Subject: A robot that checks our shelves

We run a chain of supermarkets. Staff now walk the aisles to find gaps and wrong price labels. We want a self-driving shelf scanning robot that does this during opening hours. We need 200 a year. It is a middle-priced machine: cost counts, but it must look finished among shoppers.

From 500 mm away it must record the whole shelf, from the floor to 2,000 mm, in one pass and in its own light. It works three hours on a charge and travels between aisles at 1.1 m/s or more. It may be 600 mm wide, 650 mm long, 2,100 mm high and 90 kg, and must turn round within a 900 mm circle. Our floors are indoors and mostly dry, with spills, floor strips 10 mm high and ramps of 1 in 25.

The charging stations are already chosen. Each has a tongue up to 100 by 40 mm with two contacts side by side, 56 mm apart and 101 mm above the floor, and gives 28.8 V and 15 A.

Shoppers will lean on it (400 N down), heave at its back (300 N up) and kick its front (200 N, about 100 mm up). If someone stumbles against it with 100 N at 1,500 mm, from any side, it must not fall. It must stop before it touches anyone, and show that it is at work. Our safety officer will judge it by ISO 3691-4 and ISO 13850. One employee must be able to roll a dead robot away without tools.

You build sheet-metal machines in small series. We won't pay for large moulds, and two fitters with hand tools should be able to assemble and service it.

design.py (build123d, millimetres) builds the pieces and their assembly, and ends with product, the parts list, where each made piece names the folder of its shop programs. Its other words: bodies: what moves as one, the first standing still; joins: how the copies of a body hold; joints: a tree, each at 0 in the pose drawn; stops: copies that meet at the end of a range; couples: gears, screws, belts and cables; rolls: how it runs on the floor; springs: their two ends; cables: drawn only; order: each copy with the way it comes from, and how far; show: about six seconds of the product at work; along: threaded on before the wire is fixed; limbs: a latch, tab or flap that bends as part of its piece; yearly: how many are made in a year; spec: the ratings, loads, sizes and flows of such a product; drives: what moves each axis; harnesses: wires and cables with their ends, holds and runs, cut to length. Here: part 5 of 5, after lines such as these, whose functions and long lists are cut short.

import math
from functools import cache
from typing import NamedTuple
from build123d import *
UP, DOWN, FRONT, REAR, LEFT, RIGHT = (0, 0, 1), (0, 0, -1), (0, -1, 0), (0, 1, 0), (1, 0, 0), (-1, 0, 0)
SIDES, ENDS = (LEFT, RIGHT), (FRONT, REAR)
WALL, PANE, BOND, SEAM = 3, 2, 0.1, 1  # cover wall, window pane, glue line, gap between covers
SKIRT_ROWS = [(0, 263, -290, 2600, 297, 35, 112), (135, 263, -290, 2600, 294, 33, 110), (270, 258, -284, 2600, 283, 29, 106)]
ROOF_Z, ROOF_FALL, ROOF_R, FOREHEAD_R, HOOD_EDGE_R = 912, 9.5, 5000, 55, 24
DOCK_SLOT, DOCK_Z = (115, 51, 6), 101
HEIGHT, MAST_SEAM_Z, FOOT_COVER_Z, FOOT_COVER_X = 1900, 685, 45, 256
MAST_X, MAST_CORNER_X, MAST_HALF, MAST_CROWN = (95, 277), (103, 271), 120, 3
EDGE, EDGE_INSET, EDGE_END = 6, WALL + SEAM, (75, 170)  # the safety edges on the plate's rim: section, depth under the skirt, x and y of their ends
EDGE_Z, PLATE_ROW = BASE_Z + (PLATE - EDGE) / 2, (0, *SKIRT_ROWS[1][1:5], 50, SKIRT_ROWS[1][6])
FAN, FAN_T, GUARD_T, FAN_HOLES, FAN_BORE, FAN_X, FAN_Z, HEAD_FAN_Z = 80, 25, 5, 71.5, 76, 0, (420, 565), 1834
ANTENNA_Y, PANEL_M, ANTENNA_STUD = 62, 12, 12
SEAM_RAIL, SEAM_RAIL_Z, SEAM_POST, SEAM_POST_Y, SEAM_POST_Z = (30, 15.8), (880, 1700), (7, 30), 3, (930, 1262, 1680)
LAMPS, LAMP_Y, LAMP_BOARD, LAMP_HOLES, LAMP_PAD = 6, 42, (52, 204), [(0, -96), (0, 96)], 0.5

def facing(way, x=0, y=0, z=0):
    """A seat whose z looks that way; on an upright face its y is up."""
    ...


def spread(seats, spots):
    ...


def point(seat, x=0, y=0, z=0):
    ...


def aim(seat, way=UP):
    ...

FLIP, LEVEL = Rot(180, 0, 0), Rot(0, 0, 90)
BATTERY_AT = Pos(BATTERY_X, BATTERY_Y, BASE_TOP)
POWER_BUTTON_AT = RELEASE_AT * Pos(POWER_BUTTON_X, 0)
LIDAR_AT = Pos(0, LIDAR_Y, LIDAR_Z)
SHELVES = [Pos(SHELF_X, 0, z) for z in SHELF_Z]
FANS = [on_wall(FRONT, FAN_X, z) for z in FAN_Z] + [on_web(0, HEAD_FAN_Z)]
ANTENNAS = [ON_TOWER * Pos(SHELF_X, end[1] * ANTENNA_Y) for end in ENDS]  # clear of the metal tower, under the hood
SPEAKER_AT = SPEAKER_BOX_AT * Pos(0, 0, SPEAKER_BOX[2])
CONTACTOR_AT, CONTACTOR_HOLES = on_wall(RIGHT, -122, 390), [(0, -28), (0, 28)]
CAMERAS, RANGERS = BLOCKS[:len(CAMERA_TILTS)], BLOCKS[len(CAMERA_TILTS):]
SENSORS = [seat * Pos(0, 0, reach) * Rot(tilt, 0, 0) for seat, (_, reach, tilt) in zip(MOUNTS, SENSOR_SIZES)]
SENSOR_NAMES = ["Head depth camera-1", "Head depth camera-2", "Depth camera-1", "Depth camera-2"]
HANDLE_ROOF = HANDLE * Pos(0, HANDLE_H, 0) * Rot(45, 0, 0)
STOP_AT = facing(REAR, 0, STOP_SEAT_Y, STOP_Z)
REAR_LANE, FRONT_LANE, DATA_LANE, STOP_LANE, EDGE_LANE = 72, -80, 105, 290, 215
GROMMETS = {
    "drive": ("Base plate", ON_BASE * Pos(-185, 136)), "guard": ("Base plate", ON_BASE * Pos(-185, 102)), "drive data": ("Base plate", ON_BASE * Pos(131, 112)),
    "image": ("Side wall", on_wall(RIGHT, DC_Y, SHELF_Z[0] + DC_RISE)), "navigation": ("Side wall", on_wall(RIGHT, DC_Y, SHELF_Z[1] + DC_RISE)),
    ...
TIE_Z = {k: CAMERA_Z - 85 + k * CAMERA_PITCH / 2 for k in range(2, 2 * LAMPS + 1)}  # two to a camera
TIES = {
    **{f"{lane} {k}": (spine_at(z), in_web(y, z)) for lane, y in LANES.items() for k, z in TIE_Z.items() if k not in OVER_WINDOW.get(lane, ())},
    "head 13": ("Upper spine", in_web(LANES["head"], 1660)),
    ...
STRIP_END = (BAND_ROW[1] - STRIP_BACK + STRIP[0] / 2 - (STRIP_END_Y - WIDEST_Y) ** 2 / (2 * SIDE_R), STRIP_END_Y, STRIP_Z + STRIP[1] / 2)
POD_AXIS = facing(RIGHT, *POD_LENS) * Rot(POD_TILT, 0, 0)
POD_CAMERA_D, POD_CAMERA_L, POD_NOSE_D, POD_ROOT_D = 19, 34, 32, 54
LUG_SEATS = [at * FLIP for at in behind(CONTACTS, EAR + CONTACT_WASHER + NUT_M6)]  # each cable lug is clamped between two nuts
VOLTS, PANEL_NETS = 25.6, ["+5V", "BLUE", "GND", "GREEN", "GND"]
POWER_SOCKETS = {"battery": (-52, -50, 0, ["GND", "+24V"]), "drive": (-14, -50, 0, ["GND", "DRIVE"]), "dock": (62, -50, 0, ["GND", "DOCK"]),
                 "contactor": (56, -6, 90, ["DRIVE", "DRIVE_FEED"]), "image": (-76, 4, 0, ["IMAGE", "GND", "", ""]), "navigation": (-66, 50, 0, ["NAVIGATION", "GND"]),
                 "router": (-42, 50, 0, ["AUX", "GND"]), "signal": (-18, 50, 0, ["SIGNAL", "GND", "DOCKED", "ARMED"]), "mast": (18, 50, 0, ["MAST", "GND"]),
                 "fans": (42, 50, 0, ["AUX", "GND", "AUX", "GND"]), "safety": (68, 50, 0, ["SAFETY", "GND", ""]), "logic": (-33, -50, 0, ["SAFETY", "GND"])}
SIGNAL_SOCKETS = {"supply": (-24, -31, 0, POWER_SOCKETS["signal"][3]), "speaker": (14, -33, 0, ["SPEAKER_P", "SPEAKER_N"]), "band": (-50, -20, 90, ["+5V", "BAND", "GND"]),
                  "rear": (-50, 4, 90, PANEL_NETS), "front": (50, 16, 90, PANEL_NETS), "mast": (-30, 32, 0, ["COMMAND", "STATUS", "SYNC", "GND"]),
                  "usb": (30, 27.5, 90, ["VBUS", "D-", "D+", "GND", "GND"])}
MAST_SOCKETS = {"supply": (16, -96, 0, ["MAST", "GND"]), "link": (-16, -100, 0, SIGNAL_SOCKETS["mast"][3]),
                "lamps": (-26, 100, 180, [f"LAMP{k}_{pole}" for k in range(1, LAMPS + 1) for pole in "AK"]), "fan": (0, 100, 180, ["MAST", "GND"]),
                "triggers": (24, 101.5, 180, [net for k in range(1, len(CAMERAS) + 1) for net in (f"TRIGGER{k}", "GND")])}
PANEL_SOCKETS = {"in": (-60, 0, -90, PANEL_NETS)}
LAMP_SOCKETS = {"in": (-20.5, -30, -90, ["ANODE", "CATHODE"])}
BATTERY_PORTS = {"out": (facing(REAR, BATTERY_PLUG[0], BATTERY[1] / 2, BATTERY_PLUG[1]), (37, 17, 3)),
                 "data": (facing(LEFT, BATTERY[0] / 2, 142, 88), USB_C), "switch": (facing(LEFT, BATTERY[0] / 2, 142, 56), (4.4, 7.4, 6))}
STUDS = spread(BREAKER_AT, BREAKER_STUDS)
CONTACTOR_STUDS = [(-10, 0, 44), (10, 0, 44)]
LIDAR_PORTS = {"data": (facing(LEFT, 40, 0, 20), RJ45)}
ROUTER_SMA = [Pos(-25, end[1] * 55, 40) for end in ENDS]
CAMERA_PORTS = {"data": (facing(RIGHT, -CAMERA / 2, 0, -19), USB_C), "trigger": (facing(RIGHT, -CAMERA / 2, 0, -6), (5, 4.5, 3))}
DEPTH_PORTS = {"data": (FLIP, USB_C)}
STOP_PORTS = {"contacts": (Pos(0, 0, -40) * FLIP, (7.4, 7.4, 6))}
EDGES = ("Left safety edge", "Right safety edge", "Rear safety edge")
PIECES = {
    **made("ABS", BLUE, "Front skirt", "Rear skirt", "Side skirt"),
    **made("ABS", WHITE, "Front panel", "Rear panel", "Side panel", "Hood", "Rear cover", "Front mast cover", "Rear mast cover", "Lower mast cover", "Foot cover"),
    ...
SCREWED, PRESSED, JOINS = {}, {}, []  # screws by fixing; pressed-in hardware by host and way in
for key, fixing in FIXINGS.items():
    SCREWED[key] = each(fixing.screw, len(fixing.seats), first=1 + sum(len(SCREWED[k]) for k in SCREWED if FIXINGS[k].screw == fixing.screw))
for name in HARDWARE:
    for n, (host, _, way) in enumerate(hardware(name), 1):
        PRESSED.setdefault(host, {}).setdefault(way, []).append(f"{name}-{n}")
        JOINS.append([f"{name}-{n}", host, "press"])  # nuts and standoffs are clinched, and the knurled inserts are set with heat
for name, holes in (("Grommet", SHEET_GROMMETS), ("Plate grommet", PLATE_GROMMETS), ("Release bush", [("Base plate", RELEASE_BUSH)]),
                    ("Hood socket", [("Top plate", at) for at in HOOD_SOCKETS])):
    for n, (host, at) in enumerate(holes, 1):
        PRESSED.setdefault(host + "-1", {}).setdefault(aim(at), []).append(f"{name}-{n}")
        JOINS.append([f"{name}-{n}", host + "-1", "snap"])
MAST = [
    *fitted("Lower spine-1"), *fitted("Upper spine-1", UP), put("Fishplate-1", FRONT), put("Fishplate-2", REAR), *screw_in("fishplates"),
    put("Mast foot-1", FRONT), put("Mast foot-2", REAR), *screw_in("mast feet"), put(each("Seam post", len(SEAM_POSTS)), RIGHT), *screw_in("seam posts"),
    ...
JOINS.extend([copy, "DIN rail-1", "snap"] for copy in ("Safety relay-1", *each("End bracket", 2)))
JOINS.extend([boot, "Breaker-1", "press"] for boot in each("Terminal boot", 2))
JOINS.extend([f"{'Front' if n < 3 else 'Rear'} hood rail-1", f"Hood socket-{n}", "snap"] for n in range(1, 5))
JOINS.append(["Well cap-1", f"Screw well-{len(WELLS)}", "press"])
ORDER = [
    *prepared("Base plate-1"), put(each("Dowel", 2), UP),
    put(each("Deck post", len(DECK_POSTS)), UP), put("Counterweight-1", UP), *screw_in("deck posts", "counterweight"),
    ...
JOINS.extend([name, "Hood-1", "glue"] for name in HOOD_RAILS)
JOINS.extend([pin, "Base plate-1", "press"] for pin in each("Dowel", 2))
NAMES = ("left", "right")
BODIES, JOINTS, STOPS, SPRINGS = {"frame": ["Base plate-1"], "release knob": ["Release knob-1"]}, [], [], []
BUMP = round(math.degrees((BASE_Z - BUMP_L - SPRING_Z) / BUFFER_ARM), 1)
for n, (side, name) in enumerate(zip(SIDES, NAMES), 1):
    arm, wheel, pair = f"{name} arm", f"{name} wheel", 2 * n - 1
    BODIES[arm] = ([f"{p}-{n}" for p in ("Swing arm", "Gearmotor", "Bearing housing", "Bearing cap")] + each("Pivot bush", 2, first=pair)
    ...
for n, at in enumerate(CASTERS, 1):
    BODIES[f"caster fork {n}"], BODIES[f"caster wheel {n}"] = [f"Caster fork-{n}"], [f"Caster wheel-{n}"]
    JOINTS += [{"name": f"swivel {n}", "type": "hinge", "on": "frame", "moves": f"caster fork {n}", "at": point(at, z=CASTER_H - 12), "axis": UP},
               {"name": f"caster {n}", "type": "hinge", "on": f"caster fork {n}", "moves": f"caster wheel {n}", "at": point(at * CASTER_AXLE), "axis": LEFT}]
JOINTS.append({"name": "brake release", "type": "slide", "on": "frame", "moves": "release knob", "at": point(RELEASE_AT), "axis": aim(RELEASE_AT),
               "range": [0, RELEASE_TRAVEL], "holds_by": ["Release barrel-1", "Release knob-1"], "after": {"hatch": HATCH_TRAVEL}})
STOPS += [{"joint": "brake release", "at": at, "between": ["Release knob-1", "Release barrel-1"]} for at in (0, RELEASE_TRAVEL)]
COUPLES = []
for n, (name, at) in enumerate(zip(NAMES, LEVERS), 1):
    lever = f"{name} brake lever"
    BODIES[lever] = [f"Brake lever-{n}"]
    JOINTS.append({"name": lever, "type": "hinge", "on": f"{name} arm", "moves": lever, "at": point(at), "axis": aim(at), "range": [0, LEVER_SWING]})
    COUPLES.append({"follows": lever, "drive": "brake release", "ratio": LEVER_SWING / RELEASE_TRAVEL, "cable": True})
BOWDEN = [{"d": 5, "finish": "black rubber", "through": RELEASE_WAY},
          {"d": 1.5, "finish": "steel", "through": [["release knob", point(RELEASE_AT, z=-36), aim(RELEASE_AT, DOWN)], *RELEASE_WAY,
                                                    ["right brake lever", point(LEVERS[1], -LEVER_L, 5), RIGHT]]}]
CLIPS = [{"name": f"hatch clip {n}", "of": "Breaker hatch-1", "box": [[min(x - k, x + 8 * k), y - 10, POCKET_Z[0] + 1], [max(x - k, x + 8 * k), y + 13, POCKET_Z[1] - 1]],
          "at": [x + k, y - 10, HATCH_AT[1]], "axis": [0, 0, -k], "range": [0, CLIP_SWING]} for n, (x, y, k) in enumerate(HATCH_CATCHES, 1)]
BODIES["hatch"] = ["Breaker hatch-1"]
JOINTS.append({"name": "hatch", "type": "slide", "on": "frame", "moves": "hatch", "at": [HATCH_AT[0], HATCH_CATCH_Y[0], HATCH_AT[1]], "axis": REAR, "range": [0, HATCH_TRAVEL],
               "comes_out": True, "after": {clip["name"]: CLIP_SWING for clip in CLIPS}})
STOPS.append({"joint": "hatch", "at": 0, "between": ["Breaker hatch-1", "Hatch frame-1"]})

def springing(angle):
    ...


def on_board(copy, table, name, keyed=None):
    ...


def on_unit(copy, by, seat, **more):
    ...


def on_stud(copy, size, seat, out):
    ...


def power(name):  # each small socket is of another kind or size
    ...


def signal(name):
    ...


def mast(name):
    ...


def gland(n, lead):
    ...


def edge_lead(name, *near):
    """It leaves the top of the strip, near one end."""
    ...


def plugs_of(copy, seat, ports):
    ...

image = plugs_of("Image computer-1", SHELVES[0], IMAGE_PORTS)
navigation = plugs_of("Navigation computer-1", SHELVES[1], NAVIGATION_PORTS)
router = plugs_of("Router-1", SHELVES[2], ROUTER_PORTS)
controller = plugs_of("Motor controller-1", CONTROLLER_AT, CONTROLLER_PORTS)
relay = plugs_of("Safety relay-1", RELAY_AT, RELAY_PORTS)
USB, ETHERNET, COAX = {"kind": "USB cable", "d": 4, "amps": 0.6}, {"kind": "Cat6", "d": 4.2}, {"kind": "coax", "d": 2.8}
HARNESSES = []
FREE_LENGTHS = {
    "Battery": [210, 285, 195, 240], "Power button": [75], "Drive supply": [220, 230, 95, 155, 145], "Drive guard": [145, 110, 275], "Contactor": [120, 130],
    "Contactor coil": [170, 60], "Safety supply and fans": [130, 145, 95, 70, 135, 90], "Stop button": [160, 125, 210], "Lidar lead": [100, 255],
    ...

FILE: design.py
def harness(name, after, ends, runs, wires=(), cables=(), lift=2.5, tied=None):
    """lift: the bundle's middle above the sheet at its ties; tied: a later step at which they are closed."""
    runs, lengths = [run if isinstance(run, dict) else {"via": run} for run in runs], iter(FREE_LENGTHS.get(name, ()))
    for run in runs:
        way = run["via"]
        run["via"] = [item for stop, following in zip(way, way[1:]) for item in
                      ((stop, next(lengths, 0)) if isinstance(stop, str) and not isinstance(following, int) else (stop,))] + way[-1:]
    ties = [stop for run in runs for stop in run["via"] if isinstance(stop, str) and stop not in ends]
    holds = {tie: {"tie": TIES[tie][0] + "-1", "at": point(TIES[tie][1], z=lift), "along": aim(TIES[tie][1], REAR), **({"after": tied} if tied else {})} for tie in ties}
    HARNESSES.append({"name": name, "after": after, "ends": ends, "holds": holds, "runs": runs, "wires": list(wires), "cables": list(cables)})


def covered(cover, *via):
    return {"via": list(via), "cover": cover}


def lane(name, first, last):
    """From tie to tie along a lane."""
    step = 1 if first < last else -1
    ties = [tie for k in range(first, last + step, step) if (tie := f"{name} {k}") in TIES]
    spans = [round((TIES[a][1].position - TIES[b][1].position).length + SLACK) for a, b in zip(ties, ties[1:])]
    return [ties[0], *[item for pair in zip(spans, ties[1:]) for item in pair]]


def pin_to_pin(a, b, nets, size, amps, colours=("red", "black", "white", "yellow", "green", "blue", "orange", "violet")):
    return [[net, f"{a}.{n}", f"{b}.{n}", f"{size} {colour}", amps] for n, (net, colour) in enumerate(zip(nets, colours), 1) if net]


def patch_cable(name, after, kind, a, b, *way, lift=2.5):
    harness(name, after, {"a": a, "b": b}, [["a", *way, "b"]], cables=[{**kind, "from": "a", "to": "b"}], lift=lift)


SLACK, HEAVY = 1, "AWG12"
BASE_DONE, MAST_DONE = SCREWED["controller"][0], SCREWED["mount 2"][0]
# The data cables go in while the tower lacks its side and rear wall, the supplies while it lacks the rear wall.
SHELVES_DONE, SIDE_DONE, TOWER_DONE = SCREWED["mast tie"][0], SCREWED["sill"][0], SCREWED["side wall"][-1]

# ---------------------------------------------------------------- supply and drive
harness("Battery", SIDE_DONE,
        {"pack": on_unit("Battery-1", "SB50", BATTERY_AT * BATTERY_PORTS["out"][0]), "line": on_stud("Breaker-1", 6, STUDS[0], RIGHT),
         "load": on_stud("Breaker-1", 6, STUDS[1], RIGHT), "board": power("battery")},
        [["pack", [60, 250, 190], [120, 215, 160], "line"], ["pack", [70, 245, 200], [138, 185, 200], [135, 146, 235], "battery 0"],  # both leave to the left, out of the pack's way
         ["load", [150, 168, 160], [134, 146, 215], "battery 0"], [*lane("battery", 0, 1), point(GROMMETS["battery"][1]), [-195, 75, 290], "board"]],
        [[*ends, f"{HEAVY} silicone {colour}", 30] for *ends, colour in
         (("PACK", "pack.1", "line.1", "red"), ("+24V", "load.1", "board.2", "red"), ("GND", "pack.2", "board.1", "black"))], lift=4)
harness("Power button", SIDE_DONE, {"button": on_unit("Power button-1", "lead", POWER_BUTTON_AT * Pos(0, 0, -18) * FLIP),
                                    "pack": on_unit("Battery-1", "Micro-Fit 2x1", BATTERY_AT * BATTERY_PORTS["switch"][0])},
        [covered("twisted", "button", "pack")], pin_to_pin("pack", "button", ["WAKE", "WAKE_RETURN"], "AWG24", 0.01))
harness("Drive supply", SIDE_DONE, {"board": power("drive"), "unit": controller("power", "XT60"), "feed": power("logic"), "logic": controller("logic", "Micro-Fit 2x1")},
        [["unit", [-140, 155, 100], point(GROMMETS["drive"][1], y=-2, z=-3), "drive 0"], ["logic", [-130, 165, 104], point(GROMMETS["drive"][1], y=5, z=-3), "drive 0"],
         ["drive 0", "drive 1"], ["drive 1", [-192, 12, 280], "board"], ["drive 1", [-184, 26, 280], "feed"]],
        pin_to_pin("board", "unit", POWER_SOCKETS["drive"][3], HEAVY, 15, ("black", "red")) + pin_to_pin("feed", "logic", POWER_SOCKETS["logic"][3], "AWG22", 0.2), lift=4.5)
GUARD_CORES = {"STO1": "red", "GND": "black", "STO2": "blue", "RAMP": "white", "START": "brown", "LEFT_A": "green", "LEFT_B": "yellow", "RIGHT_A": "grey", "RIGHT_B": "pink"}
patch_cable("Drive guard", SIDE_DONE, {"kind": "10x0.14 screened cable", "d": 5.9, "cores": [[net, str(n), str(n), colour, 0.05] for n, (net, colour) in enumerate(GUARD_CORES.items(), 1)]},
            relay("drive", "pluggable 3.81 10"), controller("guard", "Micro-Fit 2x6"), [-146, -168, 312], "guard 0", *lane("guard", 1, 2), point(GROMMETS["guard"][1], z=-3), [-145, 118, 84], lift=4)
POLES = spread(CONTACTOR_AT, CONTACTOR_STUDS)
harness("Contactor", SIDE_DONE, {"board": power("contactor"), "in": on_stud("Contactor-1", 5, POLES[0], UP), "out": on_stud("Contactor-1", 5, POLES[1], DOWN)},
        [["board", [-205, -85, 425], "in"], ["board", [-205, -100, 345], "out"]],
        [["DRIVE_FEED", "board.2", "in.1", f"{HEAVY} red", 12], ["DRIVE", "board.1", "out.1", f"{HEAVY} orange", 12]])
harness("Contactor coil", SIDE_DONE, {"relay": relay("contactor", "pluggable 3.81 5"), "coil": on_unit("Contactor-1", "lead", CONTACTOR_AT * facing(REAR, 0, 20, 20))},
        [covered("yellow braid", "relay", [-152, -170, 498], "coil 0", "coil")], pin_to_pin("relay", "coil", ["COIL+", "COIL-", "MIRROR_TEST", "MIRROR"], "AWG22", 0.15))
harness("Dock", "Contact nut-1", {"board": {**power("dock"), "after": SIDE_DONE}, **{pole: on_stud(f"Dock contact-{n}", 6, at, UP) for n, (pole, at) in enumerate(zip(("plus", "minus"), LUG_SEATS), 1)}},
        [["plus", [10, -195, 150], "dock 0"], ["minus", [-35, -195, 150], "dock 0"], ["dock 0", [-150, -170, 175], "dock 1", [-190, -70, 250], "board"]],
        [["DOCK", "plus.1", "board.2", f"{HEAVY} red", 15], ["GND", "minus.1", "board.1", f"{HEAVY} black", 15]], lift=4, tied=SIDE_DONE)
for n, name in enumerate(NAMES, 1):
    harness(f"Motor {name}", BASE_DONE, {"motor": gland(n, "power"), "unit": controller(f"motor {n}", "Mini-Fit 2x3")}, [covered("braid", "motor", "unit")],
            pin_to_pin("unit", "motor", "UVW", "AWG18 silicone", 6.5, ("yellow", "green", "blue"))
            + [["BRAKE+", "unit.4", "motor.4", "AWG24 silicone red", 0.3], ["BRAKE-", "unit.5", "motor.5", "AWG24 silicone black", 0.3]])
    harness(f"Feedback {name}", BASE_DONE, {"motor": gland(n, "feedback"), "unit": controller(f"feedback {n}", "Micro-Fit 2x5")}, [covered("braid", "motor", "unit")],
            pin_to_pin("unit", "motor", ["+5V", "GND", "HALL_U", "HALL_V", "HALL_W", "A", "B", "INDEX"], "AWG26 flex", 0.1))
SAFETY_CORES = {"5V": "brown", "0V": "white", "SIN+": "green", "SIN-": "yellow", "COS+": "grey", "COS-": "pink", "BRAKE_LEVER_TEST": "blue", "BRAKE_LEVER_HOME": "red"}
harness("Safety encoders and brake switches", BASE_DONE,
        {**{f"motor {n}": gland(n, "safety") for n in (1, 2)}, **{f"relay {n}": {**relay(f"encoder {n}", "Micro-Fit 2x4"), "after": SIDE_DONE} for n in (1, 2)}},
        [["motor 1", [-20, -78, 100], "encoders 0"], ["motor 2", [-35, -74, 98], "encoders 0"],
         ["encoders 0", [-145, -88, 99], point(GROMMETS["encoders"][1], z=-3), "encoders 1"],
         ["encoders 1", [-156, -146, 315], "relay 1"], ["encoders 1", [-162, -160, 312], "relay 2"]],
        cables=[{"kind": "4x2x0.14 screened twisted pair robot cable", "d": 4.4, "from": f"motor {n}", "to": f"relay {n}",
                 "cores": [[f"{name.upper()}_{net}", str(k), str(k), colour, 0.1] for k, (net, colour) in enumerate(SAFETY_CORES.items(), 1)]} for n, name in enumerate(NAMES, 1)],
        lift=4, tied=SIDE_DONE)

# ---------------------------------------------------------------- tower
for name, plug, size, amps in (("image", image, "AWG18", 4.7), ("navigation", navigation, "AWG18", 1.8)):
    harness(f"Supply {name}", SIDE_DONE, {"board": power(name), "unit": plug("supply", "pluggable 5.08 2")},
            [covered("twisted", "board", point(GROMMETS[name][1], z=30), point(GROMMETS[name][1]), "unit")], pin_to_pin("board", "unit", POWER_SOCKETS[name][3], size, amps))
harness("Upper supply", SIDE_DONE, {"aux": power("router"), "board": power("signal"), "router": router("supply", "Micro-Fit 2x2"), "signal": signal("supply")},
        [["aux", "rear lane 0"], ["board", "rear lane 0"], covered("braid", *lane("rear lane", 0, 1)), ["rear lane 1", point(GROMMETS["router"][1]), "router"],
         ["rear lane 1", "signal"]],
        pin_to_pin("aux", "router", POWER_SOCKETS["router"][3], "AWG22", 0.3) + pin_to_pin("board", "signal", POWER_SOCKETS["signal"][3], "AWG22", 0.7))
harness("Safety supply and fans", SIDE_DONE,
        {"board": power("safety"), "fans": power("fans"), "relay": relay("supply", "pluggable 3.81 2"),
         **{f"fan {n}": on_unit(f"Fan-{n}", "lead", at * facing(RIGHT, -FAN / 2, 0, 6)) for n, at in enumerate(FANS[:2], 1)}},
        [["board", "front 0"], ["fans", "front 0"], covered("braid", "front 0", [-148, -168, 520], "front 1"), ["front 1", "relay"], ["front 1", "fan 1"], ["front 1", "fan 2"]],
        pin_to_pin("board", "relay", POWER_SOCKETS["safety"][3], "AWG22", 0.6)
        + [[net, f"fans.{2 * n - 1 + k}", f"fan {n}.{k + 1}", f"AWG24 {colour}", 0.1] for n in (1, 2) for k, (net, colour) in enumerate((("AUX", "red"), ("GND", "black")))])
harness("Stop button", SIDE_DONE, {"relay": relay("button", "pluggable 3.81 4"), "button": on_unit("Stop button-1", "Micro-Fit 2x2", STOP_AT * STOP_PORTS["contacts"][0])},
        [covered("yellow braid", "relay", [-140, -195, 295], *lane("stop", 0, 2), [-148, 168, STOP_LANE], "stop 3", "button")],
        pin_to_pin("relay", "button", ["S11", "S12", "S21", "S22"], "AWG22", 0.05))
harness("Safety edges", SIDE_DONE,
        {"relay": relay("edges", "Micro-Fit 2x3"), "rear": edge_lead(EDGES[2], -PLATE_ROW[1], EDGE_END[1] + EDGE),
         **{end: edge_lead(name, side[0] * (EDGE_END[0] + EDGE), PLATE_ROW[2]) for end, name, side in zip(NAMES, EDGES, SIDES)}},
        [covered("sleeve", "left", [66, -268, 152], "edge bridge 0", [54, -172, 176], *lane("edge front", 0, 1)),
         covered("sleeve", "right", [-66, -268, 152], "edge bridge 1", [-68, -172, 176], "edge front 1"),
         covered("sleeve", "edge front 1", [-146, -166, 196], "edge riser"), covered("sleeve", "rear", [-205, 168, 195], *lane("edge", 0, 2), "edge riser"),
         covered("yellow braid", "edge riser", [-174, -156, 280], [-150, -216, 322], "relay")],
        [[f"EDGE_{end.upper()}_{k}", f"relay.{2 * n + k}", f"{end}.{k}", f"AWG26 {colour}", 0.01] for n, end in enumerate((*NAMES, "rear")) for k, colour in ((1, "brown"), (2, "white"))])
harness("Clear way", SIDE_DONE, {"computer": navigation("clear way", "Micro-Fit 2x1"), "relay": relay("clear way", "Micro-Fit 2x1")},
        [covered("twisted", "computer", point(GROMMETS["clear way"][1]), "relay")], pin_to_pin("computer", "relay", ["CLEAR_WAY", "CLEAR_WAY_RETURN"], "AWG24", 0.01, ("white", "brown")))
harness("Lidar lead", SIDE_DONE, {"relay": relay("lidar", "pluggable 3.81 8"), "lidar": on_unit("Lidar-1", "lead", LIDAR_AT * facing(RIGHT, -40, 0, 20))},
        [covered("sleeve", "lidar", "lidar lead", [-162, -152, 235], [-164, -154, 275], [-130, -205, 315], "relay")],
        pin_to_pin("relay", "lidar", ["SAFETY", "GND", "OSSD1", "OSSD2", "FIELD_A1", "FIELD_A2", "FIELD_B1", "FIELD_B2"], "AWG24", 0.3))
harness("Mast feed", SIDE_DONE, {"board": power("mast"), "signal": signal("mast"), "supply": mast("supply"), "link": mast("link")},
        [covered("twisted", "board", *lane("front lane", 0, 2), [-170, -30, 850], point(GROMMETS["mast"][1]), "feed 0"), ["signal", point(GROMMETS["mast"][1], y=-4), "feed 0"],
         covered("braid", "feed 0", "feed 1"), ["feed 1", point(GROMMETS["mast feed"][1], y=-3), "supply"], ["feed 1", point(GROMMETS["mast feed"][1], y=3), "link"]],
        pin_to_pin("board", "supply", POWER_SOCKETS["mast"][3], "AWG20", 2.7) + pin_to_pin("signal", "link", SIGNAL_SOCKETS["mast"][3], "AWG26", 0.02, ("white", "green", "yellow", "black")))

# ---------------------------------------------------------------- lights and sound
harness("Speaker", SIDE_DONE, {"board": signal("speaker"), "speaker": on_unit("Speaker-1", "lead", SPEAKER_AT * facing(REAR, 0, 16, -20))},
        [covered("twisted", "board", "speaker")], pin_to_pin("board", "speaker", SIGNAL_SOCKETS["speaker"][3], "AWG24", 0.5))
harness("Light band", SIDE_DONE, {"board": signal("band"), "strip": on_unit("LED strip-1", "lead", facing(FRONT, *STRIP_END) * LEVEL)},
        [["board", "band 0", [-160, 90, 545], *lane("band", 1, 2), [-146, 168, 325], *lane("band", 3, 4), [190, 150, 285], "strip"]], pin_to_pin("board", "strip", SIGNAL_SOCKETS["band"][3], "AWG22", 1.2, ("red", "green", "black")))
for n, (name, corner) in enumerate((("front", [-148, -168, 750]), ("rear", [-146, 168, 735])), 1):
    harness(f"Light panel {name}", TOWER_DONE, {"board": signal(name), "panel": on_board(f"Panel board-{n}", PANEL_SOCKETS, "in")},
            [covered("braid", "board", f"{name} light 0", corner, f"{name} light 1", "panel")],  # with a loop that lets the cover be lifted and unplugged
            pin_to_pin("board", "panel", PANEL_NETS, "AWG24", 0.7, ("red", "blue", "black", "green", "black")))

# ---------------------------------------------------------------- mast
EYES = range(1, len(CAMERAS) + 1)
camera = {n: plugs_of(f"Shelf camera-{n}", at, CAMERA_PORTS) for n, at in zip(EYES, CAMERAS)}
ranger = {n: on_unit(f"Laser ranger-{n}", "USB-C", at * CAMERA_PORTS["data"][0]) for n, at in enumerate(RANGERS, 1)}
depth = {n: on_unit(SENSOR_NAMES[n - 1], "USB-C", at * DEPTH_PORTS["data"][0]) for n, at in enumerate(SENSORS, 1)}
harness("Lamps", MAST_DONE, {"board": mast("lamps"), **{f"led {n}": on_board(f"Lamp board-{n}", LAMP_SOCKETS, "in") for n in range(1, LAMPS + 1)}},
        [covered("braid", "board", point(GROMMETS["lamps"][1], y=-3), *lane("lamp", 8, 2)), covered("braid", "board", point(GROMMETS["lamps"][1], y=4), *lane("lamp", 9, 12)),
         *[[f"lamp {2 * n}", [205, 8, TIE_Z[2 * n] - 50], [230, 4, TIE_Z[2 * n] - 52], f"led {n}"] for n in range(1, LAMPS + 1)]],
        [[f"LAMP{n}_{net[0].replace('C', 'K')}>{net}", f"board.{2 * n - 1 + k}", f"led {n}.{k + 1}", f"AWG24 {colour}", 0.5]
         for n in range(1, LAMPS + 1) for k, (net, colour) in enumerate(zip(LAMP_SOCKETS["in"][3], ("red", "black")))])
harness("Triggers", MAST_DONE, {"board": mast("triggers"), **{f"eye {n}": camera[n]("trigger", "JST GH 2") for n in EYES}},
        [covered("braid", "board", point(GROMMETS["triggers"][1], y=-3), *lane("trigger", 8, 2)),
         covered("braid", "board", point(GROMMETS["triggers"][1], y=4), point(GROMMETS["triggers"][1], 6, 14, -12), *lane("trigger", 9, 12)),
         *[[f"trigger {2 * n if n <= 4 else 2 * n - 2}", f"eye {n}"] for n in EYES if n != 5], ["board", point(GROMMETS["triggers"][1], x=-4), "eye 5"]],
        [[net, f"board.{2 * n - 1 + k}", f"eye {n}.{k + 1}", f"AWG26 {colour}", 0.01] for n in EYES for k, (net, colour) in enumerate(((f"TRIGGER{n}", "white"), ("GND", "black")))])
harness("Head fan", MAST_DONE, {"board": mast("fan"), "fan": on_unit("Fan-3", "lead", FANS[2] * facing(FRONT, 28, -FAN / 2, 6))},
        [covered("twisted", "board", "fan 0", *lane("fan", 1, 5), "fan")], pin_to_pin("board", "fan", MAST_SOCKETS["fan"][3], "AWG22", 0.1))

# ---------------------------------------------------------------- data
harness("Camera data", SHELVES_DONE, {**{f"eye {n}": camera[n]("data", "USB-C") for n in EYES[1:]}, **{f"usb {n}": image(f"usb {n + 1}", "USB-A") for n in EYES[1:]}},
        [covered("ties", *lane("camera", 2, 12)), *[[f"eye {n}", f"camera {2 * n - 2}"] for n in EYES[1:]], *[["camera 2", f"usb {n}"] for n in EYES[1:]]],
        cables=[{**USB, "from": f"eye {n}", "to": f"usb {n}"} for n in EYES[1:]], lift=4.5)
HEAD_UNITS = {"front": depth[1], "rear": depth[2], "ranger": ranger[2], "pod": on_unit("Pod camera-1", "lead", POD_AXIS * Pos(0, 0, -POD_CAMERA_L) * FLIP)}
harness("Head data", SHELVES_DONE, {**HEAD_UNITS, **{f"usb {name}": navigation(f"usb {n}", "USB-A") for n, name in enumerate(HEAD_UNITS, 3)}},
        [covered("ties", *lane("head", 4, 13)), ["front", "head 13"], ["rear", "head 13"], ["ranger", "head 13"], ["pod", point(GROMMETS["pod"][1]), "head 13"],
         *[["head 4", f"usb {name}"] for name in HEAD_UNITS]], cables=[{**USB, "from": name, "to": f"usb {name}"} for name in HEAD_UNITS], lift=5)
patch_cable("Lowest camera", SHELVES_DONE, USB, camera[1]("data", "USB-C"), image("usb 2", "USB-A"))
patch_cable("Low ranger", SHELVES_DONE, USB, ranger[1], image("usb 1", "USB-A"))
patch_cable("Brow camera", SHELVES_DONE, USB, depth[3], navigation("usb 2", "USB-A"), point(GROMMETS["brow"][1]), [60, -125, 725], "brow data")
patch_cable("Rear camera", SHELVES_DONE, USB, depth[4], navigation("usb 7", "USB-A"), [0, 130, 862], [30, 70, 878], point(GROMMETS["rear sensor"][1]), [95, 84, 700])
patch_cable("Signal data", SIDE_DONE, USB, signal("usb"), navigation("usb 1", "USB-A"), point(GROMMETS["signal"][1]), "signal data", [105, -50, 720])
harness("Base data", SHELVES_DONE, {"drive": controller("data", "USB-C"), "pack": on_unit("Battery-1", "USB-C", BATTERY_AT * BATTERY_PORTS["data"][0]),
                                    "usb drive": navigation("usb 8", "USB-A"), "usb pack": navigation("usb 9", "USB-A")},
        [["drive", point(GROMMETS["drive data"][1]), "base data 0"], ["pack", [142, 155, 216], [128, 100, 240], "base data 0"], lane("base data", 0, 1),
         ["base data 1", "usb drive"], ["base data 1", "usb pack"]], cables=[{**USB, "from": name, "to": f"usb {name}"} for name in ("drive", "pack")], lift=4)
patch_cable("Lidar data", SHELVES_DONE, ETHERNET, on_unit("Lidar-1", "RJ45", LIDAR_AT * LIDAR_PORTS["data"][0]), navigation("lan 1", "RJ45"),
            point(GROMMETS["lidar"][1]), *lane("lidar data", 0, 1))
patch_cable("Navigation network", SHELVES_DONE, ETHERNET, router("lan 1", "RJ45"), navigation("lan 2", "RJ45"))
patch_cable("Image network", SHELVES_DONE, ETHERNET, router("lan 2", "RJ45"), image("lan 1", "RJ45"), [120, 110, 550])
for n, (name, at, socket) in enumerate(zip(("Wireless", "Cellular"), ANTENNAS, ROUTER_SMA), 1):
    patch_cable(f"{name} antenna", SHELVES_DONE, COAX, on_unit(f"Antenna-{n}", "lead", at * Pos(0, 0, -ANTENNA_STUD) * FLIP),
                on_unit("Router-1", "SMA", SHELVES[2] * socket, keyed="labelled"))

product = {
    "name": "Shelf scanning retail robot",
    "yearly": 200,
    "pieces": PIECES,
    "bodies": BODIES,
    "joins": JOINS,
    "joints": JOINTS,
    "stops": STOPS,
    "limbs": CLIPS,
    "springs": SPRINGS,
    "couples": COUPLES,
    "cables": BOWDEN,
    # 0.43 N m x 20 x 0.9 = 7.7 at the wheel, 165 rpm, 1.3 m/s; twice the current is allowed for seconds.
    "drives": [{"joint": f"{name} wheel", "by": [f"Gearmotor-{n}", f"Gearmotor shaft-{n}"], "rated": 7, "peak": 15, "speed": 990, "brake": True} for n, name in enumerate(NAMES, 1)],
    "rolls": {"along": FRONT, "wheels": [[f"{name} wheel", f"Tread-{n}"] for n, name in enumerate(NAMES, 1)] + [[f"caster {n}", f"Caster wheel-{n}"] for n in range(1, 5)]},
    "order": ORDER,
    "harnesses": HARNESSES,
    "show": [{"light": True, "seconds": 0.5}, {"move": {"roll": 700}, "seconds": 2, "steady": True},
             {"move": {"roll": 780, **springing(BUMP)}, "seconds": 0.3}, {"move": {"roll": 860, **springing(0)}, "seconds": 0.3},
             {"move": {f"swivel {n}": 180 for n in range(1, 5)}, "seconds": 0.7},
             {"move": {"roll": 0}, "seconds": 2}, {"move": {f"swivel {n}": 0 for n in range(1, 5)}, "seconds": 0.7}],
    "spec": {"size": [541, 588, HEIGHT], "grams": 75000, "volts": VOLTS, "watts": 350, "run_hours": 3,
             "loads": [{"on": "Hood-1", "newtons": 400, "way": DOWN, "at": [0, 0, ROOF_Z]},  # a shopper leans on it
                       {"on": "Rear cover-1", "newtons": 300, "way": UP, "at": point(HANDLE_ROOF)},  # someone heaves at the sensor recess
                       {"on": "Front mast cover-1", "newtons": 100, "way": LEFT, "at": [MAST_X[0] + 1, -SEAM_RAIL[0] / 2, 1500]},  # someone stumbles against the mast, beside its seam
                       {"on": "Front skirt-1", "newtons": 200, "way": REAR, "at": [120, SKIRT_ROWS[1][2] + WALL, DOCK_Z]}]},  # a foot
}
